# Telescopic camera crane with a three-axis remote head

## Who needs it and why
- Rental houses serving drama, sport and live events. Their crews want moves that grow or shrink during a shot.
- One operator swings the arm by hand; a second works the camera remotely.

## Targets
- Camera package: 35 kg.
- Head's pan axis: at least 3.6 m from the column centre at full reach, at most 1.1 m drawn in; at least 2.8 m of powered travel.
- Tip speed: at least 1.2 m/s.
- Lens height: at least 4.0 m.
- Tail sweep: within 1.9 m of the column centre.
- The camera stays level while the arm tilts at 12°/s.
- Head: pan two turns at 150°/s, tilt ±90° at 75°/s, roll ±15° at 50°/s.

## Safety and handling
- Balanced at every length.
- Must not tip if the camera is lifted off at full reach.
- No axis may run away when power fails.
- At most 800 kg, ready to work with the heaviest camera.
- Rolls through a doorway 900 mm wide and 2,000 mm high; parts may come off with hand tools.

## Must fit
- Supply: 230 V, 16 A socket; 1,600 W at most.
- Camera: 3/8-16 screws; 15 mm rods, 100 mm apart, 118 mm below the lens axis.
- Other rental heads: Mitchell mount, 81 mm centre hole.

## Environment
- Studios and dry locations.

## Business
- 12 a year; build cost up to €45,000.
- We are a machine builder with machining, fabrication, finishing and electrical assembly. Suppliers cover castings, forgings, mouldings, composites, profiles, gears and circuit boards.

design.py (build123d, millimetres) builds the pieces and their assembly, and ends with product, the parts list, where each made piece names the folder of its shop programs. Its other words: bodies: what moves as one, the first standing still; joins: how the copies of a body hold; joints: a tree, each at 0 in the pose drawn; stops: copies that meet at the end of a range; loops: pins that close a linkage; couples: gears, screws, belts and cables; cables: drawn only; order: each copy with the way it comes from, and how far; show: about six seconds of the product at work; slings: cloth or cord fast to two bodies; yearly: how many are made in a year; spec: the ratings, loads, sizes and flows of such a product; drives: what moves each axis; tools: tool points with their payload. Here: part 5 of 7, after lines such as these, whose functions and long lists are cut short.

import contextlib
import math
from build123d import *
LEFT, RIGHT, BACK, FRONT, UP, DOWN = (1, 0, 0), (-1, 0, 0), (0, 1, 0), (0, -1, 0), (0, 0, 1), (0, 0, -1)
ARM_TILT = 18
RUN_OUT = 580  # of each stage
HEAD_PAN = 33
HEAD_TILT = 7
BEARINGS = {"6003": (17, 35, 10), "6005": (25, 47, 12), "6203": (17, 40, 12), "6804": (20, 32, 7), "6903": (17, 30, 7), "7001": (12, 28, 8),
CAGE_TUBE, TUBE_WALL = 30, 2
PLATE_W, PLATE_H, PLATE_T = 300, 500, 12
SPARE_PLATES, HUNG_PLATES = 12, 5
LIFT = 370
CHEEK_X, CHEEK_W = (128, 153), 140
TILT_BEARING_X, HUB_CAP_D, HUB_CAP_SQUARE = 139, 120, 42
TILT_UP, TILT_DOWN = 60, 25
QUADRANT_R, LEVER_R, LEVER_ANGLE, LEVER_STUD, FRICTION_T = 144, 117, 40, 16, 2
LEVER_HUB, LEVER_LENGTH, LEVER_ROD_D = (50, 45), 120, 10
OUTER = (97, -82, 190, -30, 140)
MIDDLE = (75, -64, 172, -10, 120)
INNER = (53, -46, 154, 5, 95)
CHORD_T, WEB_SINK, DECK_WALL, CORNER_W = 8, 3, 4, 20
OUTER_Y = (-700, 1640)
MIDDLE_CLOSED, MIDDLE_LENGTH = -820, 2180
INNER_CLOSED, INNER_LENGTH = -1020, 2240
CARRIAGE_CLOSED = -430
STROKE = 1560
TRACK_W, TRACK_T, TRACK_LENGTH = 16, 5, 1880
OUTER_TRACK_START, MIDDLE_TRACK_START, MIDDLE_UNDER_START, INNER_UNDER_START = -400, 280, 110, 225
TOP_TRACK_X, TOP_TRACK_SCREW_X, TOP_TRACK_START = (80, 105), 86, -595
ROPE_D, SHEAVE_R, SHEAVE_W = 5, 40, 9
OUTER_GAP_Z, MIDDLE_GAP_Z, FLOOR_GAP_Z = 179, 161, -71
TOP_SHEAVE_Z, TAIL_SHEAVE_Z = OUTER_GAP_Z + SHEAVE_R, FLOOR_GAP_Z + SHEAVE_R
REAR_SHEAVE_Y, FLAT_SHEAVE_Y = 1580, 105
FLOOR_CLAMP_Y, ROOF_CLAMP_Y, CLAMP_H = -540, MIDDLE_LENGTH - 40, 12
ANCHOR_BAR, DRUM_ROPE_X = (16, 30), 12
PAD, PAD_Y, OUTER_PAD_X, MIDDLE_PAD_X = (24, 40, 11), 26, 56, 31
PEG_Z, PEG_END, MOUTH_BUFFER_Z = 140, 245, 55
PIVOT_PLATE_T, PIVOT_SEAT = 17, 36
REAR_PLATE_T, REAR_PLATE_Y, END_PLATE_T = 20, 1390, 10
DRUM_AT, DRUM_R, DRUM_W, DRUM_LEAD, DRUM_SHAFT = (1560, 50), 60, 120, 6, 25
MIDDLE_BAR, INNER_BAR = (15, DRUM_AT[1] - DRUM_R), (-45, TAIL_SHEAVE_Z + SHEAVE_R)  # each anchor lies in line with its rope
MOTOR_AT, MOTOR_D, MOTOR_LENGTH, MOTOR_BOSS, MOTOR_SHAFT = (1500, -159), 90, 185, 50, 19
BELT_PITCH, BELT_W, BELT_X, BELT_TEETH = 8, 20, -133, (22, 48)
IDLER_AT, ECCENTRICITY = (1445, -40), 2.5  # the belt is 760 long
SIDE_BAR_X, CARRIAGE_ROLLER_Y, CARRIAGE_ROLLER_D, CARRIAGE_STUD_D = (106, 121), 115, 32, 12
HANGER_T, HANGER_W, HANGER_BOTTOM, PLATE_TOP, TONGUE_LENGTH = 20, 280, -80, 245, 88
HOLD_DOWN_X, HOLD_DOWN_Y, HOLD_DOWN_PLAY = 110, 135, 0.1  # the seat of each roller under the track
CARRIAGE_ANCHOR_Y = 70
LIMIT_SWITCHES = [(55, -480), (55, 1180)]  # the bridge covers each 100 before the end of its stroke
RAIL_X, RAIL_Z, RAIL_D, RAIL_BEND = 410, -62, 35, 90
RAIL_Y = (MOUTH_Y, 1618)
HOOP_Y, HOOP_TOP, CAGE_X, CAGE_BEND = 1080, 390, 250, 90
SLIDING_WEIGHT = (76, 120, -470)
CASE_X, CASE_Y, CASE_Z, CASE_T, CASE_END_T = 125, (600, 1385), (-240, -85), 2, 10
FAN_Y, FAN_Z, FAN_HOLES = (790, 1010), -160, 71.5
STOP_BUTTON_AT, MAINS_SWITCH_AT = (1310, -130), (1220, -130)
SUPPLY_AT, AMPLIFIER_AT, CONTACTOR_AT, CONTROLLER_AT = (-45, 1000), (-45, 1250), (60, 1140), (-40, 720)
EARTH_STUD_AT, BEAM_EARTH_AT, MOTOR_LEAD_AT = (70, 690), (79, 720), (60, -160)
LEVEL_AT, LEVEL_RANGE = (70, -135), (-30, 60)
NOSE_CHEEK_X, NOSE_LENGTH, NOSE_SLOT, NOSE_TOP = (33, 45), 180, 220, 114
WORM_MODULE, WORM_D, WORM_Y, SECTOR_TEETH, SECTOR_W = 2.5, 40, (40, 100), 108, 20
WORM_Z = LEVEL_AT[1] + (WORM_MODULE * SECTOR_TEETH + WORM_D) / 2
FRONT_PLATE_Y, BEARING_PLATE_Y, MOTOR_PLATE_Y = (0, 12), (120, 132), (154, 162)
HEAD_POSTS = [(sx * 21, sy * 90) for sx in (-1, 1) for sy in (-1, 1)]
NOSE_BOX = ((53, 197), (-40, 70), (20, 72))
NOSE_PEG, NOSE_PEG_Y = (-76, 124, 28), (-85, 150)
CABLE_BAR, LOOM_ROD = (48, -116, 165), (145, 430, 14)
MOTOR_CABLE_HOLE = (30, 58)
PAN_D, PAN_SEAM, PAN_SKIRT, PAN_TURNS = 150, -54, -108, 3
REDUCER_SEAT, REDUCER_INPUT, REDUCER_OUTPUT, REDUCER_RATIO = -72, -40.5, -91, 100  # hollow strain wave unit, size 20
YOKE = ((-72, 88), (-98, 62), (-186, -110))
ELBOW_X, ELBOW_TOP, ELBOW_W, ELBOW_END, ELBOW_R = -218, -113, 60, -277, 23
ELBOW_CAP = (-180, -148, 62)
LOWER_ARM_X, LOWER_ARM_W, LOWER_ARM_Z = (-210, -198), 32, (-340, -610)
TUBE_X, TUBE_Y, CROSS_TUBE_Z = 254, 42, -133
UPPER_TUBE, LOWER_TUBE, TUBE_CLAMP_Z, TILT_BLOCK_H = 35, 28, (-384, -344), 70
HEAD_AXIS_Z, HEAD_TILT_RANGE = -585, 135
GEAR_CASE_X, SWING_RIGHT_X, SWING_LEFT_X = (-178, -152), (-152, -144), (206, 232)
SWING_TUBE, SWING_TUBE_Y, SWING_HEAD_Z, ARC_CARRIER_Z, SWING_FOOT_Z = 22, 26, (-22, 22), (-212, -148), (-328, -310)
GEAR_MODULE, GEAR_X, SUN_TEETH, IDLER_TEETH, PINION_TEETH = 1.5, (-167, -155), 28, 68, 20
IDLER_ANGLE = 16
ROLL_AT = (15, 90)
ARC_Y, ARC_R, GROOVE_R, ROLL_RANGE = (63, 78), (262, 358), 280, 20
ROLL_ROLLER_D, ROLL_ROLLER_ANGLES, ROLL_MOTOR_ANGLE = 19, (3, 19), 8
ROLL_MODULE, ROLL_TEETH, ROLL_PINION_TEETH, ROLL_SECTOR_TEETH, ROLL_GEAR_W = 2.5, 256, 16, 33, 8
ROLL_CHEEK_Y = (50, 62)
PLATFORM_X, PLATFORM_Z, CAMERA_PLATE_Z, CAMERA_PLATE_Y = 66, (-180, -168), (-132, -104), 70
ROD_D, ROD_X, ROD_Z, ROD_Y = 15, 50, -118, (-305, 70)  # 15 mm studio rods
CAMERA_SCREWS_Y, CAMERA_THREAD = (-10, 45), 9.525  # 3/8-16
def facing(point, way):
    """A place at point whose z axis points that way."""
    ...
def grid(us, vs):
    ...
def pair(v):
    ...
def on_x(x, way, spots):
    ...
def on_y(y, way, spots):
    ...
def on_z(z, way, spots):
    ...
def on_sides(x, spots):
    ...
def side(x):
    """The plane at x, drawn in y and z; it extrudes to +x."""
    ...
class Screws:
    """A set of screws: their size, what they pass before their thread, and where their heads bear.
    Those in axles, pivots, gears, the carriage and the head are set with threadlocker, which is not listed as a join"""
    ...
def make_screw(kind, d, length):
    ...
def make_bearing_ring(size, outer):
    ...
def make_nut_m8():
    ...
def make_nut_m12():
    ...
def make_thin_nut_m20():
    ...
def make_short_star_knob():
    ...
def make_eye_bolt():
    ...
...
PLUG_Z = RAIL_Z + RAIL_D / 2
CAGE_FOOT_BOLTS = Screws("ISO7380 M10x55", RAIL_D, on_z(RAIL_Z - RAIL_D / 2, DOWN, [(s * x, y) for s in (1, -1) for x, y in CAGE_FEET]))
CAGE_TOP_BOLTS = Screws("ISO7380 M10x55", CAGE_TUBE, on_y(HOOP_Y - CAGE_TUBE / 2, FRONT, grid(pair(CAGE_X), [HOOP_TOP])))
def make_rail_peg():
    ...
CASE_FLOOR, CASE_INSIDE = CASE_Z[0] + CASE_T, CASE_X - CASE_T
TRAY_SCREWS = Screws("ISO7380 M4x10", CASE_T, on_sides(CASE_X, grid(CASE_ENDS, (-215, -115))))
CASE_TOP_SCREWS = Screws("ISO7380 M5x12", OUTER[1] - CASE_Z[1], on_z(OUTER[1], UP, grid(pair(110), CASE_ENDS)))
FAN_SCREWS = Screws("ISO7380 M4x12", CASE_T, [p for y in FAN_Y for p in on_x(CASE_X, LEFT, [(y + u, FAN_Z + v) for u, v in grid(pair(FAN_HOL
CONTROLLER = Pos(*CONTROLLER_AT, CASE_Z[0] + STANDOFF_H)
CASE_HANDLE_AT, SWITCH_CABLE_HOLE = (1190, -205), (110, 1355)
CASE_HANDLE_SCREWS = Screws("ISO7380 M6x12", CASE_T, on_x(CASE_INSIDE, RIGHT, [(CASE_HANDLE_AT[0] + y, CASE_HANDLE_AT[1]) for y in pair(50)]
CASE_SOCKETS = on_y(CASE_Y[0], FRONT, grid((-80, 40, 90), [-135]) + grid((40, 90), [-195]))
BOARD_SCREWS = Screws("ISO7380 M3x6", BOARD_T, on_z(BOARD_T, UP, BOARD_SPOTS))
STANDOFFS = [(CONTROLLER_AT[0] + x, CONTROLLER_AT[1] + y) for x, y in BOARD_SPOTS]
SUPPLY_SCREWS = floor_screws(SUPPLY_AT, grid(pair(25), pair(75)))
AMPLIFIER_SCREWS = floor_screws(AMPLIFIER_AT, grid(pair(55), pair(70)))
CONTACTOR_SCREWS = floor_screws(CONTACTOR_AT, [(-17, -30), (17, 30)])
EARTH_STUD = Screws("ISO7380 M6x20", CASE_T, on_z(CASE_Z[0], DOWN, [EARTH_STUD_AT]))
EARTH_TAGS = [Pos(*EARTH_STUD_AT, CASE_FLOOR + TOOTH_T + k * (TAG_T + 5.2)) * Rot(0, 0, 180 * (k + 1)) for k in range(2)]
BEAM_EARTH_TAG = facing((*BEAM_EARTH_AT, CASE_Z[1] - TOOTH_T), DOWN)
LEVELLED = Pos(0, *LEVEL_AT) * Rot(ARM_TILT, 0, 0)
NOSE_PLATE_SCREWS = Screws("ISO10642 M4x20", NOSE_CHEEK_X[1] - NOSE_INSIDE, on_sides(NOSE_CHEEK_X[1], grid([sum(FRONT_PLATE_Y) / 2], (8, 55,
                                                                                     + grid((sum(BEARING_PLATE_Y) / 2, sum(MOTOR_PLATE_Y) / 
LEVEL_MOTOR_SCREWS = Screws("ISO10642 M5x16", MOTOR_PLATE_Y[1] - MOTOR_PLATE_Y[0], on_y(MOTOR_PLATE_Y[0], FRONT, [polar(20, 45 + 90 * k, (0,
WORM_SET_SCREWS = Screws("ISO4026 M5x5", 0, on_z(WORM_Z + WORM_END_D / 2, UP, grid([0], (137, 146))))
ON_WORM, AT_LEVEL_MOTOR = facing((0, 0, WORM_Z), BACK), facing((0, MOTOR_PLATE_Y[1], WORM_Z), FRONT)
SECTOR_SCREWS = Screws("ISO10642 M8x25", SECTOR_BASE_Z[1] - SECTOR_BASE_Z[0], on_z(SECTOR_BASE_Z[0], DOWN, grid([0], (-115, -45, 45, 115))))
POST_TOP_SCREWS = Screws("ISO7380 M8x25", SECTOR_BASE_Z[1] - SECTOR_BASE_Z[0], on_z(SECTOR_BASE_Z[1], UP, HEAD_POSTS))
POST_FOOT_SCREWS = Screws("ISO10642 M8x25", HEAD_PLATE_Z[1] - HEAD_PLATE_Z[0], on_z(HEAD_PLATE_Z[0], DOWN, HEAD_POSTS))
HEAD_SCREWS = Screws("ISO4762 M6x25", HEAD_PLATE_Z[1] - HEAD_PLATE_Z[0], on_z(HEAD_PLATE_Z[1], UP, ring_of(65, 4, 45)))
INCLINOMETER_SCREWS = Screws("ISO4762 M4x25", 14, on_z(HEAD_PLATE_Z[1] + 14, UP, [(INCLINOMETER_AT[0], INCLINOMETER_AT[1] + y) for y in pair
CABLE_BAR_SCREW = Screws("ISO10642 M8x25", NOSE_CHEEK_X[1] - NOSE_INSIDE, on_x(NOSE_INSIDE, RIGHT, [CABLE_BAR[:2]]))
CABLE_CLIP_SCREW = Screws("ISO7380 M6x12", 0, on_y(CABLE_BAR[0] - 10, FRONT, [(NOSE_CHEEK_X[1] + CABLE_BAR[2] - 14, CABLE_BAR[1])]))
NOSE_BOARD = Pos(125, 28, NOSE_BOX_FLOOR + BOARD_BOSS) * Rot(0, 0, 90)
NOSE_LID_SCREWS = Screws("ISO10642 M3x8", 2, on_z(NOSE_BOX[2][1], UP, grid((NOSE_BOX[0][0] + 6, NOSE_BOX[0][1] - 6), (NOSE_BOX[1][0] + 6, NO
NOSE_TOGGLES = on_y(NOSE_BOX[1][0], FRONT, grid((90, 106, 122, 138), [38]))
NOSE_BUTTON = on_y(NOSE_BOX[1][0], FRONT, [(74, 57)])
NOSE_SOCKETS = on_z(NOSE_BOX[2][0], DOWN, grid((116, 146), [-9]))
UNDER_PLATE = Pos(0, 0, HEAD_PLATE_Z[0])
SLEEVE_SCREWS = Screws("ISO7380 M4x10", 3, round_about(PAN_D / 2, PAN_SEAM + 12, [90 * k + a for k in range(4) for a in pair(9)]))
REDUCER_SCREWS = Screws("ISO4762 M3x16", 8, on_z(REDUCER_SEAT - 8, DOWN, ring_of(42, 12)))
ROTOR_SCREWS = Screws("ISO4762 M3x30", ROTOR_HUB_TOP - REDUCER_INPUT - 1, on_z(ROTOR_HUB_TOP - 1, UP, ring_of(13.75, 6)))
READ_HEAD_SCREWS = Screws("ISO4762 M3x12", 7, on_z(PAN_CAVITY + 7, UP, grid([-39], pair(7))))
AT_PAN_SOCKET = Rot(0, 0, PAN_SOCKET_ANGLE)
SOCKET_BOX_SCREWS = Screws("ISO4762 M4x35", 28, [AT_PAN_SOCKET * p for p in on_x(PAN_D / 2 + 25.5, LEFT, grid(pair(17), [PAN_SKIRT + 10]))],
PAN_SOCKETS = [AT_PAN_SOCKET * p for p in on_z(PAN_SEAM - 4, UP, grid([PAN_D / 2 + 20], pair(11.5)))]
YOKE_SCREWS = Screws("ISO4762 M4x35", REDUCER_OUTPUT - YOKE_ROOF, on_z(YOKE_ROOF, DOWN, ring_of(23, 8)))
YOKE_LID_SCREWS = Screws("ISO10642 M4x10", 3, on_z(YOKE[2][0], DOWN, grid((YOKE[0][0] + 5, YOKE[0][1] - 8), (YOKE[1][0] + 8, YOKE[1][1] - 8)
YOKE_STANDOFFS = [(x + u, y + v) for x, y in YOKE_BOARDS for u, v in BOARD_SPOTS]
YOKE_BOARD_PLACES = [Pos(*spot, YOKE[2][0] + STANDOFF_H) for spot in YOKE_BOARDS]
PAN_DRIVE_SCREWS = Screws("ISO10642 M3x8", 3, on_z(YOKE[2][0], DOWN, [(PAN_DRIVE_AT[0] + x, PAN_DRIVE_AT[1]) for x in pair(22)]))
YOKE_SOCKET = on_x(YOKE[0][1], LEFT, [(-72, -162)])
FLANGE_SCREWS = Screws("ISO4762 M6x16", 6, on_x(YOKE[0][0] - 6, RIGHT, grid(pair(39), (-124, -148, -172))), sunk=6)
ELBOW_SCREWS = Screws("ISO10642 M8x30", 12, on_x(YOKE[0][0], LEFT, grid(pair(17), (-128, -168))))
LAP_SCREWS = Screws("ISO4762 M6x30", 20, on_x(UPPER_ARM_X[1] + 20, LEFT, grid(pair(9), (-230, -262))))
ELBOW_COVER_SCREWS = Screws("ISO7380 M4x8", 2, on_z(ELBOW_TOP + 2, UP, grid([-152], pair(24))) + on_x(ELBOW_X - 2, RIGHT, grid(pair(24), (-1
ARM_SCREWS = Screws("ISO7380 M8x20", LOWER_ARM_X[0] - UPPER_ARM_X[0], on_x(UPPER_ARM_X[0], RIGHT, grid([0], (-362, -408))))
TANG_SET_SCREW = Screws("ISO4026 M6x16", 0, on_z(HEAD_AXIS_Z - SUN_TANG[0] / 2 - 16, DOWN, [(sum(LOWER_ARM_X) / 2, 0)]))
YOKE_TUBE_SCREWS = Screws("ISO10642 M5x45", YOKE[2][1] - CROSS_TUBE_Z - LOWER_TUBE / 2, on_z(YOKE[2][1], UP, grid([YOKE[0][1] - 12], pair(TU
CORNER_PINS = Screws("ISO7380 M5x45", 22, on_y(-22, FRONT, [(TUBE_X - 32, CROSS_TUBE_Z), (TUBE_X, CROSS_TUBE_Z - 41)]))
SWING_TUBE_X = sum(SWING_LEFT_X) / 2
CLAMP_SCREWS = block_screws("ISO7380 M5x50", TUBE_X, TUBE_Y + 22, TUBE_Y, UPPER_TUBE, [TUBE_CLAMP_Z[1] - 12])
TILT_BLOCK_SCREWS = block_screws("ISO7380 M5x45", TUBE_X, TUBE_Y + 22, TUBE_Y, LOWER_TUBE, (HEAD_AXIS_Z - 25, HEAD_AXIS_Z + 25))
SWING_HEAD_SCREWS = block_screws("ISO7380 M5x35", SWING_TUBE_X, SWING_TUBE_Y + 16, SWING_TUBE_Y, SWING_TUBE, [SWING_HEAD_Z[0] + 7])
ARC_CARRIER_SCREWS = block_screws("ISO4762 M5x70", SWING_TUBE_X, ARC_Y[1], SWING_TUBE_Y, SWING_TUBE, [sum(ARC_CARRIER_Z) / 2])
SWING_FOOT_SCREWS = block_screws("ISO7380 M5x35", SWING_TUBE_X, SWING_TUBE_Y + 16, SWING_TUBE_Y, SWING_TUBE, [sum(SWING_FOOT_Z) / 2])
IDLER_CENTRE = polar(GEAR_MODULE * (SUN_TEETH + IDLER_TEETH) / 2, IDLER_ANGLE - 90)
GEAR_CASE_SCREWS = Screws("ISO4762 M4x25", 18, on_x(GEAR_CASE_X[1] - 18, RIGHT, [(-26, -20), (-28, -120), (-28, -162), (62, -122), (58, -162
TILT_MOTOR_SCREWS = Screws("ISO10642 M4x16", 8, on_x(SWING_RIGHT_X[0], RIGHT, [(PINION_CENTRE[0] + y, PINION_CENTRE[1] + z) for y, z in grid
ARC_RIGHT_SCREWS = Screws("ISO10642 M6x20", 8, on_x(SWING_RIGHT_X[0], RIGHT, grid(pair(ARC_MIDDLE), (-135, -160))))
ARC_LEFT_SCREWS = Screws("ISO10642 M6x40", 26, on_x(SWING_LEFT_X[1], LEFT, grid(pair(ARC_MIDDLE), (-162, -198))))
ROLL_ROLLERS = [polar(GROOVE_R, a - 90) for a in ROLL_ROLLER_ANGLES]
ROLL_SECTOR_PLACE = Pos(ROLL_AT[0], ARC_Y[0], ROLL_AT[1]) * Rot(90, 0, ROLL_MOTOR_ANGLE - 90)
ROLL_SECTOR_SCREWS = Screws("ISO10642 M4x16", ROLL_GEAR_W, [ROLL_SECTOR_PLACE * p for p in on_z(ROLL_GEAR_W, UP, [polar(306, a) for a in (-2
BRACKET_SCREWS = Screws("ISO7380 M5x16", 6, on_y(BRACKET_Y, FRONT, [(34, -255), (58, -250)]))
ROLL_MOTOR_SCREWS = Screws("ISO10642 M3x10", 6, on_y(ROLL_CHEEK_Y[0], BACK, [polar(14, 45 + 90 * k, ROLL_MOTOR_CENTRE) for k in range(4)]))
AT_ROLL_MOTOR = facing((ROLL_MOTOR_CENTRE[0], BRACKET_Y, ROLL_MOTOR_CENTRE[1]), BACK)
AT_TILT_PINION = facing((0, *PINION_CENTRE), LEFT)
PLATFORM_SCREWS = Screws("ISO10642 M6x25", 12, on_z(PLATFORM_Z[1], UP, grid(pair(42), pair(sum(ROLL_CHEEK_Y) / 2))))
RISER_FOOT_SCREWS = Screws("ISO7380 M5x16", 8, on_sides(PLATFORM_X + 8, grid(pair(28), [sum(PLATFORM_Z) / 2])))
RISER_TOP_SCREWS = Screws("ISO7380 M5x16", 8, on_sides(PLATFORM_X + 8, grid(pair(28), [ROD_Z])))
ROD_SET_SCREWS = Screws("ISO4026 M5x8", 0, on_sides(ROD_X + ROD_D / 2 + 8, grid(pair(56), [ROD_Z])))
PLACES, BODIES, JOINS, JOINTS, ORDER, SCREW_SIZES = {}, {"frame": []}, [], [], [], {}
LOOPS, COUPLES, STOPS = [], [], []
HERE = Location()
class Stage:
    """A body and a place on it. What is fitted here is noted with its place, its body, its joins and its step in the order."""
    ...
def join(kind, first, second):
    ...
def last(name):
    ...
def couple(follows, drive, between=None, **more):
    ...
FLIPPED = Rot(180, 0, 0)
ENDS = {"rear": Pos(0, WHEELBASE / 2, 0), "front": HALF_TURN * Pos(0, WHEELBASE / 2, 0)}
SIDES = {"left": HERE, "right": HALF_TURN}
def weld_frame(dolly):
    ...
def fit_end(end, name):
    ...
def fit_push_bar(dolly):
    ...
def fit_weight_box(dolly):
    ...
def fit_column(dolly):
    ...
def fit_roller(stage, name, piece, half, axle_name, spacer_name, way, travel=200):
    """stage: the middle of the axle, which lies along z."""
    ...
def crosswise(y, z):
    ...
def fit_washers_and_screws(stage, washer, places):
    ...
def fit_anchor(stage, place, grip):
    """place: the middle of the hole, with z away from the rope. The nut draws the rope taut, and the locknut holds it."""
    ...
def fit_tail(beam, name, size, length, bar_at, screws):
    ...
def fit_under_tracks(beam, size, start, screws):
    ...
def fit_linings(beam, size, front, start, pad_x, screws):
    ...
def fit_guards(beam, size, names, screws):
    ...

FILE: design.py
def nest_beams(arm):
    arm.fit("Outer beam")
    fit_linings(arm, OUTER, OUTER_Y[0], OUTER_TRACK_START, OUTER_PAD_X, (*OUTER_TRACK_SCREWS, OUTER_PAD_SCREWS))
    arm.fit("Rope clamp", Pos(0, FLOOR_CLAMP_Y, OUTER[1] + DECK_WALL), way=FRONT, travel=220)
    arm.screw(FLOOR_CLAMP_SCREWS, way=[(0, 0, 40), (0, -220, 0)])
    travel = [-RUN_OUT, STROKE - RUN_OUT]
    middle = arm.joint("telescope", FRONT, kind="slide", range=travel).at(Pos(0, MIDDLE_CLOSED - RUN_OUT, 0))
    inner = middle.joint("inner beam", FRONT, kind="slide", range=travel).at(Pos(0, INNER_CLOSED - MIDDLE_CLOSED - RUN_OUT, 0))
    with middle.aside("middle beam", BACK, 3100) as beam:
        beam.fit("Middle beam")
        fit_linings(beam, MIDDLE, 0, MIDDLE_TRACK_START, MIDDLE_PAD_X, (*MIDDLE_TRACK_SCREWS, MIDDLE_PAD_SCREWS))
        with beam.at(Pos(0, FLAT_SHEAVE_Y, MIDDLE_GAP_Z)).aside("flat sheave", [(0, 0, -30), (0, -200, 0)]) as aside:
            aside.joint("flat sheave").fit("Sheave")
            aside.bearing("6903", Pos(0, 0, -3.5), "flat sheave", beam.body, seat=last("Sheave"))
            aside.fit("Sheave pin", way=DOWN)
            aside.fit("Pin spacer", Pos(0, 0, 3.5))
        fit_washers_and_screws(beam, "Large washer", [Pos(0, FLAT_SHEAVE_Y, MIDDLE[2])])
        fit_under_tracks(beam, MIDDLE, MIDDLE_UNDER_START, MIDDLE_UNDER_SCREWS)
        beam.fit("Rope clamp", Pos(0, ROOF_CLAMP_Y, MIDDLE[2]))
        beam.fit("Beam stop", *[Pos(x, BEAM_STOP_Y, 0) for x in pair(OUTER_PAD_X)])
        beam.screw(ROOF_CLAMP_SCREWS, BEAM_STOP_SCREWS)
        fit_guards(beam, MIDDLE, ["Middle guard"], MIDDLE_GUARD_SCREWS)
        with Stage(inner.body, inner.frame, beam.steps).aside("inner beam", BACK, 3000) as core:
            core.fit("Inner beam")
            fit_under_tracks(core, INNER, INNER_UNDER_START, INNER_UNDER_SCREWS)
            fit_tail(core, "inner", INNER, INNER_LENGTH, INNER_BAR, INNER_TAIL_SCREWS)
        fit_tail(beam, "middle", MIDDLE, MIDDLE_LENGTH, MIDDLE_BAR, MIDDLE_TAIL_SCREWS)

    mouth = middle.at(AT_MIDDLE_MOUTH)
    fit_roller(mouth.at(crosswise(0, mouth_roller_z(INNER))), "middle mouth roller", "Middle mouth roller", roller_half(INNER), "Middle axle", "Roller spacer", FRONT)
    for (hand, turn), rearward in zip(SIDES.items(), MOUTH_BUFFERS[::-1]):
        with mouth.at(turn).aside(hand + " middle mouth plate", LEFT) as plate:
            plate.fit("Middle mouth plate")
            plate.fit("Buffer", rearward, travel=20)
    STOPS.append({"joint": "telescope", "at": travel[0], "between": [last("Buffer"), "Outer beam-1"]})
    middle.screw(MIDDLE_MOUTH_SCREWS, MIDDLE_AXLE_SCREWS)

    mouth = arm.at(AT_MOUTH)
    fit_roller(mouth.at(crosswise(0, mouth_roller_z(MIDDLE))), "outer mouth roller", "Outer mouth roller", roller_half(MIDDLE), "Outer axle", "Roller spacer", FRONT)
    fit_roller(mouth.at(crosswise(0, TOP_SHEAVE_Z)), "front sheave", "Top sheave", 6, "Top axle", "Top sheave spacer", BACK)
    for hand, turn in SIDES.items():
        with mouth.at(turn).aside(hand + " mouth plate", LEFT) as plate:
            plate.fit("Outer mouth plate")
            plate.fit("Rail peg", facing((MOUTH_FACE, 0, RAIL_Z), LEFT))
            plate.at(AT_MOUTH.inverse()).screw(FRONT_PEG_SCREW)
            if hand == "right":
                plate.fit("Trim peg", facing((MOUTH_FACE, 0, PEG_Z), LEFT))
                plate.at(AT_MOUTH.inverse()).screw(TRIM_PEG_SCREW)
                plate.fit("Short star knob", facing((PEG_END, 0, PEG_Z), LEFT), travel=40)
    mouth.fit("Mouth bar", way=DOWN)
    arm.screw(OUTER_MOUTH_SCREWS, OUTER_AXLE_SCREWS, TOP_AXLE_SCREWS, MOUTH_BAR_SCREWS)
    arm.fit("Buffer", *MOUTH_FEET, travel=20)
    fit_guards(arm, OUTER, ["Front guard", "Rear guard"], OUTER_GUARD_SCREWS)
    couple("inner beam", "telescope", ratio=1, cable=True)


def fit_drive(arm):
    drum = arm.at(AT_DRUM).joint("drum")
    with drum.aside("drum", LEFT) as barrel:
        barrel.fit("Rope drum")
        barrel.screw(ROPE_SET_SCREWS)
    with drum.aside("drum shaft", UP, 300) as shaft:
        shaft.fit("Drum shaft")
        shaft.fit("Drum key", way=LEFT, travel=20)
    fit_roller(arm.at(crosswise(REAR_SHEAVE_Y, TOP_SHEAVE_Z)), "rear sheave", "Top sheave", 6, "Top axle", "Top sheave spacer", BACK)
    for (hand, way), peg_screw in zip((("left", LEFT), ("right", RIGHT)), REAR_PEG_SCREWS.places):
        with arm.aside(hand + " rear plate", way) as plate:
            plate.fit(hand.capitalize() + " rear plate")
            plate.fit("Rail peg", facing((way[0] * REAR_FACE, RAIL_Y[1], RAIL_Z), way))
            plate.screw(Screws(REAR_PEG_SCREWS.size, REAR_PEG_SCREWS.grip, [peg_screw]))
            if hand == "right":
                motor = plate.at(AT_MOTOR)
                motor.unit(("Telescope motor", arm.body), ("Telescope motor shaft", motor.joint("telescope motor").body), way=DOWN)
                plate.screw(MOTOR_SCREWS)
    arm.screw(REAR_PLATE_SCREWS, REAR_AXLE_SCREWS)
    for turn, plate in ((HERE, "Right rear plate-1"), (FLIPPED, "Left rear plate-1")):
        drum.fit("Drum spacer", turn * Pos(0, 0, DRUM_W / 2), travel=150)
        drum.bearing("6005", turn * Pos(0, 0, DRUM_BEARING_X), arm.body, drum.body, travel=60, seat=plate)
    drum.fit("Pulley key", way=LEFT, travel=20)
    drum.fit("Drum pulley", Pos(0, 0, -BELT_X))
    drum.fit("Large washer", Pos(0, 0, -PULLEY_END), FLIPPED * Pos(0, 0, REAR_FACE), travel=20)
    arm.at(body=drum.body).screw(DRUM_SHAFT_SCREWS)
    motor = arm.at(body="telescope motor")
    motor.fit("Motor pulley", facing((BELT_X, *MOTOR_AT), RIGHT))
    motor.fit("Large washer", facing((PULLEY_END, *MOTOR_AT), RIGHT), travel=20)
    motor.screw(MOTOR_SHAFT_SCREW)
    idler = arm.at(facing((-REAR_FACE, *IDLER_AT), RIGHT))
    with idler.aside("belt tensioner", UP, 60) as aside:
        aside.fit("Eccentric")
        aside.at(Pos(0, 0, 5)).unit(("Idler inner ring", arm.body), ("Idler outer ring", idler.joint("belt idler").body), way=DOWN)
        aside.fit("Eccentric washer", Pos(0, ECCENTRICITY, 0), way=DOWN)
    arm.screw(ECCENTRIC_SCREW)
    arm.steps.append({"put": [arm.copy("Toothed belt")], "in_place": "wound"})  # the endless belt is slipped over the pulleys with the idler slack
    arm.fit("Belt cover", way=RIGHT)
    with arm.aside("end plate", BACK) as end:
        end.fit("End plate")
        fit_anchor(end, facing((-SHEAVE_R, OUTER_Y[1] + END_PLATE_T / 2, MIDDLE_GAP_Z), BACK), END_PLATE_T)
    arm.fit("Drive guard", way=DOWN)
    arm.screw(BELT_COVER_SCREWS, END_PLATE_SCREWS, DRIVE_GUARD_SCREWS)
    couple("drum", "telescope", ratio=180 / math.pi / DRUM_R, cable=True)
    couple("telescope motor", "drum", ["Motor pulley-1", "Drum pulley-1"], belt="Toothed belt-1")


def fit_carriage(arm):
    arm.fit("Carriage track", Pos(0, TOP_TRACK_START, OUTER[2]), Pos(0, TOP_TRACK_START + TRACK_LENGTH, OUTER[2]) * HALF_TURN)
    arm.fit("Limit switch", *[Pos(*spot) for spot in LIMIT_SWITCHES])
    arm.screw(TOP_TRACK_SCREWS, LIMIT_SWITCH_SCREWS)
    carriage = arm.joint("carriage", BACK, kind="slide", range=[-RUN_OUT, STROKE - RUN_OUT]).at(Pos(0, CARRIAGE_CLOSED + RUN_OUT, 0))
    with carriage.aside("carriage", BACK, 1750) as aside:
        aside.fit("Bridge")
        for hand, turn in SIDES.items():
            with aside.at(turn).aside(hand + " side bar", DOWN) as bar:
                bar.fit("Side bar")
                for k, y in enumerate(pair(CARRIAGE_ROLLER_Y), 1):
                    seat = bar.at(facing((SIDE_BAR_X[0], y, CARRIAGE_ROLLER_Z), LEFT))
                    seat.unit(("Carriage roller stud", bar.body), ("Carriage roller", seat.joint(f"{hand} carriage roller {k}").body), way=DOWN, travel=50)
                    seat.fit("Thin nut M12", Pos(0, 0, SIDE_BAR_X[1] - SIDE_BAR_X[0]), travel=20)
                for k, place in enumerate(on_x(HOLD_DOWN_X, LEFT, HOLD_DOWNS), 1):
                    seat = bar.at(place)
                    seat.unit(("Hold down stud", bar.body), ("Hold down roller", seat.joint(f"{hand} hold down roller {k}").body), way=DOWN, travel=30)
                    seat.fit("Nut M8", Pos(0, 0, SIDE_BAR_X[1] - HOLD_DOWN_X), travel=15)
            with aside.at(turn).aside(hand + " hanger", LEFT) as hanger:
                hanger.fit("Hanger")
                hanger.fit("Tongue", way=LEFT)
                hanger.screw(Screws(TONGUE_SCREWS.size, TONGUE_SCREWS.grip, TONGUE_SCREWS.places[:3]))
        aside.screw(BRIDGE_SCREWS, HANGER_SCREWS)
        aside.fit("Buffer", *CARRIAGE_BUFFERS, travel=20)
        for y, way in ((-CARRIAGE_ANCHOR_Y, BACK), (CARRIAGE_ANCHOR_Y, FRONT)):
            aside.fit("Anchor block", Pos(0, y, 0))
            fit_anchor(aside, facing((0, y, TOP_SHEAVE_Z + SHEAVE_R), way), ANCHOR_BAR[0])
        aside.screw(ANCHOR_BLOCK_SCREWS)
        for turn in SIDES.values():
            aside.at(turn).fit("Keeper", way=DOWN, travel=300)
        aside.screw(KEEPER_SCREWS)
    arm.fit("Stop bar")
    arm.screw(STOP_BAR_SCREWS)
    STOPS.append({"joint": "telescope", "at": STROKE - RUN_OUT, "between": [last("Buffer"), "Stop bar-1"]})
    couple("carriage", "telescope", ratio=1, cable=True)


def fit_pivot(arm):
    fork = arm.at(Rot(ARM_TILT, 0, 0), "pan")
    for hand, turn in SIDES.items():
        with arm.at(turn).aside(hand + " pivot plate", LEFT) as plate:
            pivot = plate.fit("Pivot plate")
            plate.fit("Pivot stub", facing((0, 0, 0), LEFT), way=RIGHT, press=pivot)
    arm.screw(PIVOT_WEB_SCREWS, PIVOT_CHORD_SCREWS)
    levers = on_x(-PIVOT_FACE, RIGHT, LEVERS)
    arm.fit("Lever stud", *[p * Pos(0, 0, 55 - PIVOT_PLATE_T - WEB_SINK) for p in levers])
    arm.fit("Friction washer", *levers)
    fork.fit("Fork cheek", way=LEFT)
    with fork.aside("right cheek", RIGHT) as cheek:
        cheek.fit("Fork cheek", HALF_TURN)
        cheek.fit("Brake quadrant", way=LEFT)
        cheek.screw(QUADRANT_SCREWS)
    for turn in SIDES.values():
        fork.bearing("6005", turn * facing((TILT_BEARING_X, 0, 0), LEFT), "pan", arm.body)
    fork.fit("Hub cap", HALF_TURN * CAP_PLACE)
    fork.fit("Sensor housing", CAP_PLACE)
    fork.screw(HUB_CAP_SCREWS)
    sensor = fork.at(CAP_PLACE)
    hub = sensor.at(body=arm.body).fit("Sensor hub")
    fork.at(body=arm.body).screw(SENSOR_SCREW)
    stator, rotor = sensor.unit(("Tilt encoder stator", "pan"), ("Tilt encoder rotor", arm.body))
    join("glue", stator, "Sensor housing-1")
    join("glue", rotor, hub[0])
    sensor.fit("Small cable bush", *SENSOR_LEAD, travel=30, press=["Sensor housing-1"])
    sensor.fit("Sensor lid")
    fork.screw(SENSOR_LID_SCREWS)
    for hand, place, swing in zip(("rear", "front"), levers, (70, 115)):
        clamp = arm.at(place * Pos(0, 0, CHEEK_X[0] - PIVOT_FACE))
        clamp.fit("Thrust washer")
        with clamp.at(Pos(0, 0, FRICTION_T) * Rot(0, 0, swing)).aside(hand + " tilt lever") as lever:
            hub = lever.fit("Lever hub")
            rod = lever.fit("Lever rod", LEVER_ROD, press=hub)
            lever.fit("Ball knob", LEVER_ROD * Pos(0, 0, LEVER_LENGTH + 6.5), press=rod)


def fit_electronics(arm):
    roof = arm.fit("Case roof", way=DOWN)
    arm.fit("Large cable bush", Pos(*SWITCH_CABLE_HOLE, OUTER[1]), travel=15, press=roof)
    arm.screw(CASE_ROOF_SCREWS)
    arm.fit("Tooth washer", BEAM_EARTH_TAG * Pos(0, 0, -TOOTH_T), travel=15)
    arm.fit("Earth tag", BEAM_EARTH_TAG, travel=15)
    arm.screw(BEAM_EARTH_SCREW)
    with arm.aside("electronics case", DOWN) as case:
        tray = case.fit("Case tray")
        case.fit("Standoff", *on_z(CASE_Z[0], UP, STANDOFFS), way=DOWN, travel=20, press=tray)
        case.screw(EARTH_STUD)
        case.fit("Tooth washer", Pos(*EARTH_STUD_AT, CASE_FLOOR), travel=25)
        for tag, nut in zip(EARTH_TAGS, ("Nut M6", "Lock nut M6")):  # the mains earth lies lowest, under a nut of its own
            case.fit("Earth tag", tag, travel=25)
            case.fit(nut, tag * Pos(0, 0, TAG_T), travel=25)
        case.fit("Bow handle", facing((CASE_X, *CASE_HANDLE_AT), LEFT))
        case.screw(CASE_HANDLE_SCREWS)
        case.fit("Fan", *on_x(CASE_INSIDE, RIGHT, grid(FAN_Y, [FAN_Z])), travel=30)
        for name, spot in (("Stop button", STOP_BUTTON_AT), ("Mains switch", MAINS_SWITCH_AT)):
            case.fit(name, facing((CASE_X, *spot), LEFT), travel=70)
            case.fit("Panel nut", facing((CASE_INSIDE, *spot), RIGHT), travel=60)
        for name, spot in (("Power supply", SUPPLY_AT), ("Servo amplifier", AMPLIFIER_AT), ("Contactor", CONTACTOR_AT)):
            case.fit(name, Pos(*spot, CASE_FLOOR), travel=170)
        fit_board(case.at(CONTROLLER))
        case.fit("Case front", way=FRONT)
        back = case.fit("Case back", Pos(0, CASE_Y[1] - CASE_Y[0] - CASE_END_T, 0), way=BACK)
        case.fit("Large cable bush", *on_y(CASE_Y[1] - CASE_END_T, FRONT, [MOTOR_LEAD_AT]), travel=15, press=back)
        case.screw(FAN_SCREWS, SUPPLY_SCREWS, AMPLIFIER_SCREWS, CONTACTOR_SCREWS, TRAY_SCREWS)
        case.fit("Plug", *CASE_SOCKETS, travel=20)
    arm.screw(CASE_TOP_SCREWS)


def fit_board(stage):
    stage.fit("Servo board")
    stage.screw(BOARD_SCREWS)


def fit_rails(arm):
    for hand, way, turn in (("left", LEFT, HERE), ("right", RIGHT, Rot(0, 180, 0))):
        with arm.aside(hand + " handrail", way) as rail:
            rail.fit("Handrail", Pos(0, 0, RAIL_Z) * turn)
            if hand == "right":
                rail.steps.append({"put": [rail.copy("Sliding weight", facing((-RAIL_X, SLIDING_WEIGHT[2], RAIL_Z + 2.5), BACK) * FLIPPED)], "along": last("Handrail")})
                rail.fit("Short star knob", Pos(-RAIL_X, SLIDING_WEIGHT[2], RAIL_Z + RAIL_D / 2 + 25), travel=40)
        arm.fit("Short star knob", *on_z(PLUG_Z, UP, [(way[0] * x, y) for x, y in RAIL_KNOBS]), travel=40)
    with arm.aside("hoop") as hoop:
        tube = hoop.fit("Hoop")
        hoop.fit("Tube plug", *on_z(PLUG_Z, DOWN, grid(pair(RAIL_X), [HOOP_Y])), weld=tube)
    for hand, x in (("left", CAGE_X), ("right", -CAGE_X)):
        with arm.at(Pos(x, 0, 0)).aside(hand + " cage tube") as cage:
            tube = cage.fit("Cage tube")
            cage.fit("Tube plug", facing((0, RAIL_Y[1], PLUG_Z), DOWN), facing((0, HOOP_Y + CAGE_TUBE / 2, HOOP_TOP), FRONT), weld=tube)
    arm.screw(CAGE_FOOT_BOLTS, CAGE_TOP_BOLTS)


def fit_nose(inner):
    plate = inner.at(LEVELLED).joint("level", LEFT, range=[a - ARM_TILT for a in LEVEL_RANGE])
    worm = inner.at(ON_WORM).joint("level worm")
    with inner.aside("leveller", FRONT, 400) as nose:
        nose.fit("Worm bearing plate")
        nose.bearing("7904", facing((0, BEARING_PLATE_Y[0] + BEARINGS["7904"][2], WORM_Z), FRONT), inner.body, worm.body)
        nose.at(ON_WORM, worm.body).fit("Worm", way=DOWN)
        nose.bearing("7001", facing((0, FRONT_PLATE_Y[1], WORM_Z), FRONT), inner.body, worm.body, shaft="Worm-1")
        nose.fit("Nose front plate", way=FRONT)
        with nose.aside("level motor", BACK) as motor:
            motor.fit("Level motor plate")
            motor.at(AT_LEVEL_MOTOR).unit(("Level motor", inner.body), ("Level motor shaft", worm.body), way=DOWN)
            motor.screw(LEVEL_MOTOR_SCREWS)
        nose.at(body=worm.body).screw(WORM_SET_SCREWS)
        with nose.at(LEVELLED, "level").aside("sector", DOWN) as sector:
            sector.fit("Worm sector")
            sector.fit("Sector base", way=DOWN)
            sector.screw(SECTOR_SCREWS)
            sector.fit("Head post", *[Pos(*spot) for spot in HEAD_POSTS], way=DOWN)
            sector.screw(POST_TOP_SCREWS)
            pin = sector.at(crosswise(0, 0))
            pin.fit("Inner axle")
            pin.fit("Level spacer", Pos(0, 0, SECTOR_W / 2), FLIPPED * Pos(0, 0, SECTOR_W / 2))
        with nose.aside("left nose cheek", LEFT) as cheek:
            cheek.fit("Left nose cheek")
            bar = cheek.fit("Cable bar", facing((0, *CABLE_BAR[:2]), LEFT))
            cheek.fit("Loom rod", facing((LOOM_ROD[0], 0, CABLE_BAR[1]), BACK), travel=40, glue=bar)
            cheek.screw(CABLE_BAR_SCREW, CABLE_CLIP_SCREW)
        nose.fit("Right nose cheek", way=RIGHT)
        nose.screw(NOSE_PLATE_SCREWS)
        for place, cheek in zip(on_sides(NOSE_CHEEK_X[1] - BEARINGS["6903"][2], [LEVEL_AT]), ("Left nose cheek-1", "Right nose cheek-1")):
            nose.bearing("6903", place, inner.body, "level", seat=cheek)
        fit_washers_and_screws(nose.at(body="level"), "Axle washer", on_sides(NOSE_CHEEK_X[1], [LEVEL_AT]))
        nose.fit("Rear bellows", way=BACK, glue=["Level motor plate-1", "Sector base-1"])
    inner.screw(NOSE_SCREWS)
    inner.fit("Front bellows", way=FRONT, glue=["Nose front plate-1", "Sector base-1"])  # both bellows hold by bonded hook-and-loop tape, and pull off for greasing
    inner.fit("Peg spacer", *on_x(-INNER[0], RIGHT, [(p.position.Y, p.position.Z) for p in NOSE_PEG_SCREWS.places]))
    inner.fit("Nose peg", facing((NOSE_PEG[0], 0, NOSE_PEG[1]), BACK), way=RIGHT)
    inner.screw(NOSE_PEG_SCREWS)
    inner.fit("Short star knob", facing((NOSE_PEG[0], NOSE_PEG_Y[0], NOSE_PEG[1]), FRONT), travel=40)
    with inner.aside("nose box", LEFT) as box:
        shell = box.fit("Nose box")
        box.fit("Small cable bush", facing((NOSE_BOX[0][0] + 3, *MOTOR_CABLE_HOLE), LEFT), travel=30, press=shell)
        fit_board(box.at(NOSE_BOARD))
        box.fit("Toggle switch", *NOSE_TOGGLES, travel=25)
        box.fit("Level button", *NOSE_BUTTON, travel=25)
        box.fit("Plug", *NOSE_SOCKETS, travel=20)
        box.fit("Nose box lid")
        box.screw(NOSE_LID_SCREWS)
    inner.screw(NOSE_BOX_SCREWS)
    couple("level worm", "level", ["Worm-1", "Worm sector-1"], ratio=SECTOR_TEETH)
    return plate

def fit_carriage_and_camera(swing):
    roll = swing.at(Pos(ROLL_AT[0], 0, ROLL_AT[1])).joint("head roll", BACK, range=list(pair(ROLL_RANGE)))
    with roll.aside("roll carriage", UP, 300) as carriage:
        carriage.fit("Platform")
        for name, shift, way in (("rear", 0, BACK), ("front", -sum(ROLL_CHEEK_Y), FRONT)):
            with carriage.aside(name + " roll cheek", way) as cheek:
                cheek.fit("Roll cheek", Pos(0, shift, 0))
                for k, (x, z) in enumerate(ROLL_ROLLERS, 1):
                    seat = cheek.at(facing((x, way[1] * ROLL_CHEEK_Y[1], z), (0, -way[1], 0)))
                    seat.unit(("Roll roller stud", roll.body), ("Roll roller", seat.joint(f"{name} roll roller {k}").body), way=DOWN, travel=30)
                    seat.fit("Nut M8", Pos(0, 0, ROLL_CHEEK_Y[1] - ROLL_CHEEK_Y[0]), travel=15)
                if name == "rear":
                    cheek.fit("Motor bracket", way=FRONT)
                    motor = cheek.at(AT_ROLL_MOTOR)
                    shaft = motor.joint("roll motor").at(Rot(0, 0, -90 - ROLL_MOTOR_ANGLE + 180 / ROLL_PINION_TEETH))
                    motor.put([motor.copy("Roll motor"), shaft.copy("Roll motor shaft")], DOWN)
                    cheek.screw(BRACKET_SCREWS, ROLL_MOTOR_SCREWS)
                    shaft.fit("Roll pinion", glue=["Roll motor shaft-1"])
        carriage.screw(PLATFORM_SCREWS)
    couple("roll motor", "head roll", ["Roll pinion-1", "Roll sector-1"], ratio=ROLL_TEETH / ROLL_PINION_TEETH)


def fit_swing(yoke):
    swing = yoke.at(Pos(0, 0, HEAD_AXIS_Z)).joint("head tilt", LEFT, range=[a - HEAD_TILT for a in pair(HEAD_TILT_RANGE)]).at(Rot(HEAD_TILT, 0, 0))
    with swing.aside("swing", LEFT, 60) as aside:
        fit_carriage_and_camera(aside)
        # The idler meshes with a tooth on each side, so each gear's turn follows from the sun's.
        sun_mesh = IDLER_ANGLE - 90
        sun_turn = -90 - HEAD_TILT + 90
        idler_turn = sun_mesh + 180 + 180 / IDLER_TEETH + (sun_mesh - sun_turn) * SUN_TEETH / IDLER_TEETH
        pinion_turn = 90 + 180 / PINION_TEETH + (-90 - idler_turn) * IDLER_TEETH / PINION_TEETH
        with aside.aside("swing plate", RIGHT) as plate:
            right = plate.fit("Swing plate")
            shaft = plate.at(AT_TILT_PINION).joint("tilt motor").at(Rot(0, 0, pinion_turn))
            plate.put([plate.copy("Tilt motor"), shaft.copy("Tilt motor shaft")], LEFT)
            plate.screw(TILT_MOTOR_SCREWS)
        with aside.aside("rear arc", BACK) as arc:
            arc.fit("Rear arc")
            arc.fit("Roll sector", ROLL_SECTOR_PLACE)
            arc.screw(ROLL_SECTOR_SCREWS)
        aside.fit("Front arc", way=FRONT)
        with aside.aside("swing tubes", LEFT) as tubes:
            head = tubes.fit("Swing head")
            tubes.fit("Swing stub", crosswise(0, 0), press=head)
            for y in pair(SWING_TUBE_Y):
                tube = tubes.fit("Swing tube", Pos(SWING_TUBE_X, y, 0), way=DOWN)
                tubes.fit("Swing tube cap", Pos(SWING_TUBE_X, y, SWING_HEAD_Z[1]), Pos(SWING_TUBE_X, y, SWING_FOOT_Z[0]) * FLIPPED, travel=20, press=tube)
            tubes.fit("Arc carrier", way=DOWN, travel=220)
            tubes.fit("Swing foot", way=DOWN)
            tubes.screw(SWING_HEAD_SCREWS, ARC_CARRIER_SCREWS, SWING_FOOT_SCREWS)
        aside.screw(ARC_RIGHT_SCREWS, ARC_LEFT_SCREWS)
        aside.bearing("6804", facing((SWING_RIGHT_X[0] + 7, 0, 0), RIGHT), swing.body, yoke.body)
        aside.at(crosswise(0, 0), yoke.body).fit("Sun gear", Rot(0, 0, sun_turn), way=DOWN)
        idler = aside.at(crosswise(*IDLER_CENTRE))
        idler.fit("Idler pin", way=DOWN, press=right)
        with idler.aside("idler gear", DOWN) as gear:
            wheel = gear.joint("tilt idler").fit("Idler gear", Rot(0, 0, idler_turn))
            gear.bearing("6203", Pos(0, 0, GEAR_X[0]), "tilt idler", swing.body, way=DOWN, seat=wheel[0])
        Stage(shaft.body, shaft.frame, aside.steps).fit("Tilt pinion", way=DOWN)
        aside.fit("Gear case", way=RIGHT)
        aside.screw(GEAR_CASE_SCREWS)
        aside.bearing("6804", facing((GEAR_CASE_X[0] + 7, 0, 0), RIGHT), swing.body, yoke.body, seat="Gear case-1")
    yoke.fit("Small star knob", facing((LOWER_ARM_X[0], 0, HEAD_AXIS_Z), RIGHT), travel=30)
    yoke.screw(TANG_SET_SCREW)
    couple("tilt idler", "head tilt", ["Idler gear-1", "Sun gear-1"], ratio=SUN_TEETH / IDLER_TEETH)
    couple("tilt motor", "tilt idler", ["Tilt pinion-1", "Idler gear-1"], ratio=-IDLER_TEETH / PINION_TEETH)
    return swing


def fit_head(plate):
    with plate.aside("pan drum", DOWN) as aside:
        drum = aside.at(UNDER_PLATE)
        yoke = drum.joint("head pan", range=[a - HEAD_PAN for a in pair(180 * PAN_TURNS)]).at(Rot(0, 0, HEAD_PAN))
        rotor = drum.joint("pan rotor")
        housing = drum.fit("Pan housing")
        drum.put([drum.copy("Reducer housing"), yoke.copy("Reducer output"), rotor.copy("Wave generator")], DOWN)
        drum.screw(REDUCER_SCREWS)
        hub = rotor.fit("Rotor hub")
        rotor.screw(ROTOR_SCREWS)
        drum.fit("Pan stator", glue=housing)
        rotor.fit("Pan rotor", glue=hub)
        rotor.fit("Encoder ring", glue=hub)
        drum.fit("Encoder read head")
        drum.fit("Drum sleeve")
        drum.screw(READ_HEAD_SCREWS, SLEEVE_SCREWS)
        drum.at(AT_PAN_SOCKET).fit("Socket box", way=LEFT)
        drum.screw(SOCKET_BOX_SCREWS)
        drum.fit("Plug", *PAN_SOCKETS, travel=20)
        aside.fit("Bore cap", press=aside.fit("Head plate"), travel=20)
        aside.fit("Inclinometer")
        aside.screw(HEAD_SCREWS, INCLINOMETER_SCREWS)
    plate.screw(POST_FOOT_SCREWS)
    couple("pan rotor", "head pan", ["Wave generator-1", "Reducer output-1"], ratio=-REDUCER_RATIO, unit=True)

    yoke = Stage(yoke.body, yoke.frame, plate.steps)
    with yoke.aside("yoke box", DOWN, 150) as box:
        box.fit("Yoke box")
        box.fit("Plug", *YOKE_SOCKET, travel=20)
        spigot = box.fit("Yoke spigot")
        box.fit("Cable liner", travel=130, glue=spigot)
        box.fit("Slip ring", way=DOWN, glue=spigot)
    yoke.screw(YOKE_SCREWS)
    with yoke.aside("yoke lid", DOWN) as lid:
        sheet = lid.fit("Yoke lid")
        lid.fit("Standoff", *on_z(YOKE[2][0], UP, YOKE_STANDOFFS), way=DOWN, travel=20, press=sheet)
        for place in YOKE_BOARD_PLACES:
            fit_board(lid.at(place))
        lid.fit("Pan drive")
        lid.screw(PAN_DRIVE_SCREWS)
    yoke.screw(YOKE_LID_SCREWS)
    with yoke.aside("head arm", RIGHT) as arm:
        elbow = arm.fit("Elbow")
        arm.fit("Elbow cap", *[facing((ELBOW_CAP[0], s * ELBOW_W / 2, ELBOW_CAP[1]), (0, s, 0)) for s in (-1, 1)], press=elbow)
        arm.fit("Elbow flange", way=LEFT)
        arm.fit("Upper arm", way=RIGHT)
        arm.screw(ELBOW_SCREWS, LAP_SCREWS)
        arm.fit("Elbow cover", way=RIGHT)
        arm.fit("Lower arm", way=LEFT)
        arm.screw(ELBOW_COVER_SCREWS, ARM_SCREWS)
    yoke.screw(FLANGE_SCREWS)
    swing = fit_swing(yoke)
    with yoke.aside("tube side", LEFT) as tubes:
        tubes.fit("Tube clamp")
        for y in (TUBE_Y, -TUBE_Y):
            tube = tubes.fit("Lower tube", Pos(TUBE_X, y, 0), way=DOWN)
            tubes.fit("Lower tube cap", Pos(TUBE_X, y, HEAD_AXIS_Z - TILT_BLOCK_H / 2) * FLIPPED, travel=20, press=tube)
            tubes.fit("Upper tube", Pos(TUBE_X, y, 0))
            tubes.fit("Tube corner", Pos(0, y, 0))
            tubes.fit("Head cross tube", facing((0, y, CROSS_TUBE_Z), LEFT), way=RIGHT)
            tubes.at(Pos(0, y, 0)).screw(CORNER_PINS)
        tubes.fit("Tilt block", way=DOWN)
        tubes.screw(CLAMP_SCREWS, TILT_BLOCK_SCREWS)
        tubes.bearing("6003", facing((TUBE_X - 10, 0, HEAD_AXIS_Z), RIGHT), yoke.body, swing.body)
    yoke.screw(YOKE_TUBE_SCREWS)

    roll = swing.at(Pos(ROLL_AT[0], 0, ROLL_AT[1]), "head roll")
    roll = Stage(roll.body, roll.frame, plate.steps)
    with roll.aside("camera", BACK, 700) as camera:
        camera.fit("Camera plate")
        camera.unit(*[(name, roll.body) for name in CAMERA_PARTS])
        camera.fit("Camera screw", *on_z(CAMERA_PLATE_Z[1] - 10, DOWN, grid([0], CAMERA_SCREWS_Y)), travel=40)
        camera.fit("Lens rod", *on_y(0, BACK, grid(pair(ROD_X), [ROD_Z])), way=FRONT, travel=400)
        for turn in SIDES.values():
            camera.at(turn).fit("Riser", way=LEFT)
        camera.screw(ROD_SET_SCREWS, RISER_TOP_SCREWS)
    roll.screw(RISER_FOOT_SCREWS)
    return roll


def hang_weights(carriage):
    for turn in SIDES.values():
        for k in range(HUNG_PLATES):
            carriage.at(turn).fit("Weight plate", Location(side(HANGER_FACE + k * PLATE_T)) * Pos(0, PLATE_TOP, 0), travel=100)
    carriage.screw(WEIGHT_BOLTS)


CAMERA_PARTS = ("Tripod adapter", "Camcorder", "Viewfinder", "Zoom lens", "Matte box", "Lens motor")
DOLLY = Stage("frame")
weld_frame(DOLLY)
FORK = fit_column(DOLLY)
for END in ENDS:
    fit_end(DOLLY.at(ENDS[END]), END)
# The arm has its whole range once the column is raised and the nose is drawn in and levelled.
ARM = FORK.joint("tilt", RIGHT, range=[-TILT_DOWN - ARM_TILT, TILT_UP - ARM_TILT], after={"lift": LIFT, "telescope": -300, "level": -20},
                 holds_by=["Friction washer-1", "Brake quadrant-1"]).at(Rot(-ARM_TILT, 0, 0))
with ARM.aside("arm", (0, -math.sin(math.radians(ARM_TILT)), math.cos(math.radians(ARM_TILT)))) as BENCH:
    nest_beams(BENCH)
    fit_pivot(BENCH)
    fit_carriage(BENCH)
    fit_drive(BENCH)
    fit_electronics(BENCH)
FORK.screw(CHEEK_BOLTS, CHEEK_SCREWS)
MIDDLE_BEAM = ARM.at(Pos(0, MIDDLE_CLOSED - RUN_OUT, 0), "telescope")
INNER_BEAM = ARM.at(Pos(0, INNER_CLOSED - 2 * RUN_OUT, 0), "inner beam")
CARRIAGE = ARM.at(Pos(0, CARRIAGE_CLOSED + RUN_OUT, 0), "carriage")
HEAD_MOUNT = fit_nose(INNER_BEAM)
CAMERA = fit_head(HEAD_MOUNT)
hang_weights(CARRIAGE)
fit_rails(ARM)
fit_push_bar(DOLLY)
fit_weight_box(DOLLY)


def copies(name, piece):
    return [place * piece for place in PLACES[name]]


if __name__ == "__main__":
    assembly = Compound(children=[
        *copies("Frame centre", make_frame_centre()),  # Frame centre
        *copies("Frame arm", make_frame_arm()),  # Frame arm
        *copies("Kingpin block", make_kingpin_block()),  # Kingpin block
        *copies("Push peg", make_push_peg()),  # Push peg
        *copies("Cross tube", make_cross_tube()),  # Cross tube
        *copies("Crush tube", make_crush_tube()),  # Crush tube
        *copies("Tiller boss", make_tiller_boss()),  # Tiller boss
        *copies("Deck plate", make_deck_plate()),  # Deck plate
        *copies("Belly plate", make_belly_plate()),  # Belly plate
        *copies("Kingpin bush", make_kingpin_bush()),  # Kingpin bush
        *copies("Column foot", make_column_foot()),  # Column foot
        *copies("Column tube", make_column_tube()),  # Column tube
        *copies("Gusset", make_gusset()),  # Gusset
        *copies("Locking ring", make_locking_ring()),  # Locking ring
        *copies("Lift nut", make_lift_nut()),  # Lift nut
        *copies("Lift spindle", make_lift_spindle()),  # Lift spindle
        *copies("Buffer plate", make_buffer_plate()),  # Buffer plate
        *copies("Hexagon bolt M10x25", make_screw("ISO4017", 10, 25)),  # Hexagon bolt M10x25
        *copies("Standpipe", make_standpipe()),  # Standpipe
        *copies("Cap screw M6x20", make_screw("ISO4762", 6, 20)),  # Cap screw M6x20
        *copies("Countersunk screw M6x25", make_screw("ISO10642", 6, 25)),  # Countersunk screw M6x25
        *copies("Hexagon bolt M12x35", make_screw("ISO4017", 12, 35)),  # Hexagon bolt M12x35
        *copies("Nut M12", make_nut_m12()),  # Nut M12
        *copies("Thrust bearing shaft washer", make_thrust_bearing_shaft_washer()),  # Thrust bearing shaft washer
        *copies("Thrust bearing housing washer", make_thrust_bearing_housing_washer()),  # Thrust bearing housing washer
        *copies("Column cap", make_column_cap()),  # Column cap
        *copies("Centre post", make_centre_post()),  # Centre post
        *copies("Inner column", make_inner_column()),  # Inner column
        *copies("Countersunk screw M6x16", make_screw("ISO10642", 6, 16)),  # Countersunk screw M6x16
        *copies("Column bush", make_column_bush()),  # Column bush
        *copies("Column piston", make_column_piston()),  # Column piston
        *copies("Set screw M10x30", make_screw("ISO4026", 10, 30)),  # Set screw M10x30
        *copies("Hexagon bolt M12x40", make_screw("ISO4017", 12, 40)),  # Hexagon bolt M12x40
        *copies("Strap ring", make_strap_ring()),  # Strap ring
        *copies("Arm lock pin", make_arm_lock_pin()),  # Arm lock pin
        *copies("Lower pan cone", make_lower_pan_cone()),  # Lower pan cone
        *copies("Lower pan cup", make_lower_pan_cup()),  # Lower pan cup
        *copies("Pan hub", make_pan_hub()),  # Pan hub
        *copies("Upper pan cone", make_upper_pan_cone()),  # Upper pan cone
        *copies("Upper pan cup", make_upper_pan_cup()),  # Upper pan cup
        *copies("Pan lock nut", make_pan_lock_nut()),  # Pan lock nut
        *copies("Pan brake pad", make_pan_brake_pad()),  # Pan brake pad
        *copies("Neck cover", make_neck_cover()),  # Neck cover
        *copies("Fork base", make_fork_base()),  # Fork base
        *copies("Cap screw M8x35", make_screw("ISO4762", 8, 35)),  # Cap screw M8x35
        *copies("Corner block", make_corner_block()),  # Corner block
        *copies("Cap screw M10x45", make_screw("ISO4762", 10, 45)),  # Cap screw M10x45
        *copies("Pan brake lever", make_pan_brake_lever()),  # Pan brake lever
        *copies("Drive hexagon", make_drive_hexagon()),  # Drive hexagon
        *copies("Spring pin", make_spring_pin()),  # Spring pin
        *copies("Knuckle web", make_knuckle_web()),  # Knuckle web
        *copies("Knuckle lug", make_knuckle_lug()),  # Knuckle lug
        *copies("Steering lug", make_steering_lug()),  # Steering lug
        *copies("Wheel axle", make_wheel_axle()),  # Wheel axle
        *copies("Wheel rim", make_wheel_rim()),  # Wheel rim
        *copies("Tyre", make_tyre()),  # Tyre
        *copies("Wheel bearing sleeve", make_wheel_bearing_sleeve()),  # Wheel bearing sleeve
        *copies("Axle circlip", make_axle_circlip()),  # Axle circlip
        *copies("Jack arm", make_jack_arm()),  # Jack arm
        *copies("Thin nut M20", make_thin_nut_m20()),  # Thin nut M20
        *copies("Kingpin", make_kingpin()),  # Kingpin
        *copies("Large washer", make_large_washer()),  # Large washer
        *copies("Eye bolt", make_eye_bolt()),  # Eye bolt
        *copies("Jack screw", make_jack_screw()),  # Jack screw
        *copies("Jack foot", make_jack_foot()),  # Jack foot
        *copies("Tiller", make_tiller()),  # Tiller
        *copies("Tow lug", make_tow_lug()),  # Tow lug
        *copies("Tow stop", make_tow_stop()),  # Tow stop
        *copies("Tiller sleeve", make_tiller_sleeve()),  # Tiller sleeve
        *copies("Hexagon bolt M16x45", make_screw("ISO4017", 16, 45)),  # Hexagon bolt M16x45
        *copies("Track rod", make_track_rod()),  # Track rod
        *copies("Steering sleeve", make_steering_sleeve()),  # Steering sleeve
        *copies("Tow tube", make_tow_tube()),  # Tow tube
        *copies("Tow end", make_tow_end()),  # Tow end
        *copies("Tow handle", make_tow_handle()),  # Tow handle
        *copies("Tow pin", make_tow_pin()),  # Tow pin
        *copies("Outer beam", make_outer_beam()),  # Outer beam
        *copies("Inside track", make_inside_track()),  # Inside track
        *copies("Pad shim", make_pad_shim()),  # Pad shim
        *copies("Mouth pad", make_mouth_pad()),  # Mouth pad
        *copies("Countersunk screw M4x12", make_screw("ISO10642", 4, 12)),  # Countersunk screw M4x12
        *copies("Countersunk screw M4x16", make_screw("ISO10642", 4, 16)),  # Countersunk screw M4x16
        *copies("Rope clamp", make_rope_clamp()),  # Rope clamp
        *copies("Middle beam", make_middle_beam()),  # Middle beam
        *copies("Countersunk screw M4x8", make_screw("ISO10642", 4, 8)),  # Countersunk screw M4x8
        *copies("Countersunk screw M4x10", make_screw("ISO10642", 4, 10)),  # Countersunk screw M4x10
        *copies("Sheave", make_sheave()),  # Sheave
        *copies("Bearing 6903 outer ring", make_bearing_ring("6903", outer=True)),  # Bearing 6903 outer ring
        *copies("Bearing 6903 inner ring", make_bearing_ring("6903", outer=False)),  # Bearing 6903 inner ring
        *copies("Sheave pin", make_sheave_pin()),  # Sheave pin
        *copies("Pin spacer", make_pin_spacer()),  # Pin spacer
        *copies("Button screw M10x20", make_screw("ISO7380", 10, 20)),  # Button screw M10x20
        *copies("Under track", make_under_track()),  # Under track
        *copies("Beam stop", make_beam_stop()),  # Beam stop
        *copies("Countersunk screw M5x20", make_screw("ISO10642", 5, 20)),  # Countersunk screw M5x20
        *copies("Middle guard", make_middle_guard()),  # Middle guard
        *copies("Button screw M4x6", make_screw("ISO7380", 4, 6)),  # Button screw M4x6
        *copies("Inner beam", make_inner_beam()),  # Inner beam
        *copies("Plain tail plate", make_plain_tail_plate()),  # Plain tail plate
        *copies("Inner tail plate", make_inner_tail_plate()),  # Inner tail plate
        *copies("Inner anchor bar", make_inner_anchor_bar()),  # Inner anchor bar
        *copies("Rope anchor", make_rope_anchor()),  # Rope anchor
        *copies("Nut M8", make_nut_m8()),  # Nut M8
        *copies("Tail roller", make_tail_roller()),  # Tail roller
        *copies("Bearing 6203 outer ring", make_bearing_ring("6203", outer=True)),  # Bearing 6203 outer ring
        *copies("Bearing 6203 inner ring", make_bearing_ring("6203", outer=False)),  # Bearing 6203 inner ring
        *copies("Inner axle", make_inner_axle()),  # Inner axle
        *copies("Shim ring", make_shim_ring()),  # Shim ring
        *copies("Countersunk screw M6x20", make_screw("ISO10642", 6, 20)),  # Countersunk screw M6x20
        *copies("Middle tail plate", make_middle_tail_plate()),  # Middle tail plate
        *copies("Middle anchor bar", make_middle_anchor_bar()),  # Middle anchor bar
        *copies("Middle tail axle", make_middle_tail_axle()),  # Middle tail axle
        *copies("Tail sheave spacer", make_tail_sheave_spacer()),  # Tail sheave spacer
        *copies("Tail tube", make_tail_tube()),  # Tail tube
        *copies("Wheel shaft", make_wheel_shaft()),  # Wheel shaft
        *copies("Wheel spacer", make_wheel_spacer()),  # Wheel spacer
        *copies("Tail wheel", make_tail_wheel()),  # Tail wheel
        *copies("Wheel cap", make_wheel_cap()),  # Wheel cap
        *copies("Middle mouth roller", make_middle_mouth_roller()),  # Middle mouth roller
        *copies("Middle axle", make_middle_axle()),  # Middle axle
        *copies("Roller spacer", make_roller_spacer()),  # Roller spacer
        *copies("Middle mouth plate", make_middle_mouth_plate()),  # Middle mouth plate
        *copies("Buffer", make_buffer()),  # Buffer
        *copies("Countersunk screw M6x30", make_screw("ISO10642", 6, 30)),  # Countersunk screw M6x30
        *copies("Countersunk screw M10x25", make_screw("ISO10642", 10, 25)),  # Countersunk screw M10x25
        *copies("Outer mouth roller", make_outer_mouth_roller()),  # Outer mouth roller
        *copies("Outer axle", make_outer_axle()),  # Outer axle
        *copies("Top sheave", make_top_sheave()),  # Top sheave
        *copies("Bearing 6005 outer ring", make_bearing_ring("6005", outer=True)),  # Bearing 6005 outer ring
        *copies("Bearing 6005 inner ring", make_bearing_ring("6005", outer=False)),  # Bearing 6005 inner ring
        *copies("Top axle", make_top_axle()),  # Top axle
        *copies("Top sheave spacer", make_top_sheave_spacer()),  # Top sheave spacer
        *copies("Outer mouth plate", make_outer_mouth_plate()),  # Outer mouth plate
        *copies("Rail peg", make_rail_peg()),  # Rail peg
        *copies("Countersunk screw M10x50", make_screw("ISO10642", 10, 50)),  # Countersunk screw M10x50
        *copies("Trim peg", make_trim_peg()),  # Trim peg
        *copies("Short star knob", make_short_star_knob()),  # Short star knob
        *copies("Mouth bar", make_mouth_bar()),  # Mouth bar
        *copies("Countersunk screw M6x40", make_screw("ISO10642", 6, 40)),  # Countersunk screw M6x40
        *copies("Countersunk screw M10x35", make_screw("ISO10642", 10, 35)),  # Countersunk screw M10x35
        *copies("Front guard", make_front_guard()),  # Front guard
        *copies("Rear guard", make_rear_guard()),  # Rear guard
        *copies("Pivot plate", make_pivot_plate()),  # Pivot plate
        *copies("Pivot stub", make_pivot_stub()),  # Pivot stub
        *copies("Lever stud", make_lever_stud()),  # Lever stud
        *copies("Friction washer", make_friction_washer()),  # Friction washer
        *copies("Fork cheek", make_fork_cheek()),  # Fork cheek
        *copies("Brake quadrant", make_brake_quadrant()),  # Brake quadrant
        *copies("Countersunk screw M8x25", make_screw("ISO10642", 8, 25)),  # Countersunk screw M8x25
        *copies("Hub cap", make_hub_cap()),  # Hub cap
        *copies("Sensor housing", make_sensor_housing()),  # Sensor housing
        *copies("Sensor hub", make_sensor_hub()),  # Sensor hub
        *copies("Countersunk screw M8x30", make_screw("ISO10642", 8, 30)),  # Countersunk screw M8x30
        *copies("Tilt encoder stator", make_tilt_encoder_stator()),  # Tilt encoder stator
        *copies("Tilt encoder rotor", make_tilt_encoder_rotor()),  # Tilt encoder rotor
        *copies("Small cable bush", make_small_cable_bush()),  # Small cable bush
        *copies("Sensor lid", make_sensor_lid()),  # Sensor lid
        *copies("Thrust washer", make_thrust_washer()),  # Thrust washer
        *copies("Lever hub", make_lever_hub()),  # Lever hub
        *copies("Lever rod", make_lever_rod()),  # Lever rod
        *copies("Ball knob", make_ball_knob()),  # Ball knob
        *copies("Carriage track", make_carriage_track()),  # Carriage track
        *copies("Limit switch", make_limit_switch()),  # Limit switch
        *copies("Cap screw M4x35", make_screw("ISO4762", 4, 35)),  # Cap screw M4x35
        *copies("Bridge", make_bridge()),  # Bridge
        *copies("Side bar", make_side_bar()),  # Side bar
        *copies("Carriage roller stud", make_carriage_roller_stud()),  # Carriage roller stud
        *copies("Carriage roller", make_carriage_roller()),  # Carriage roller
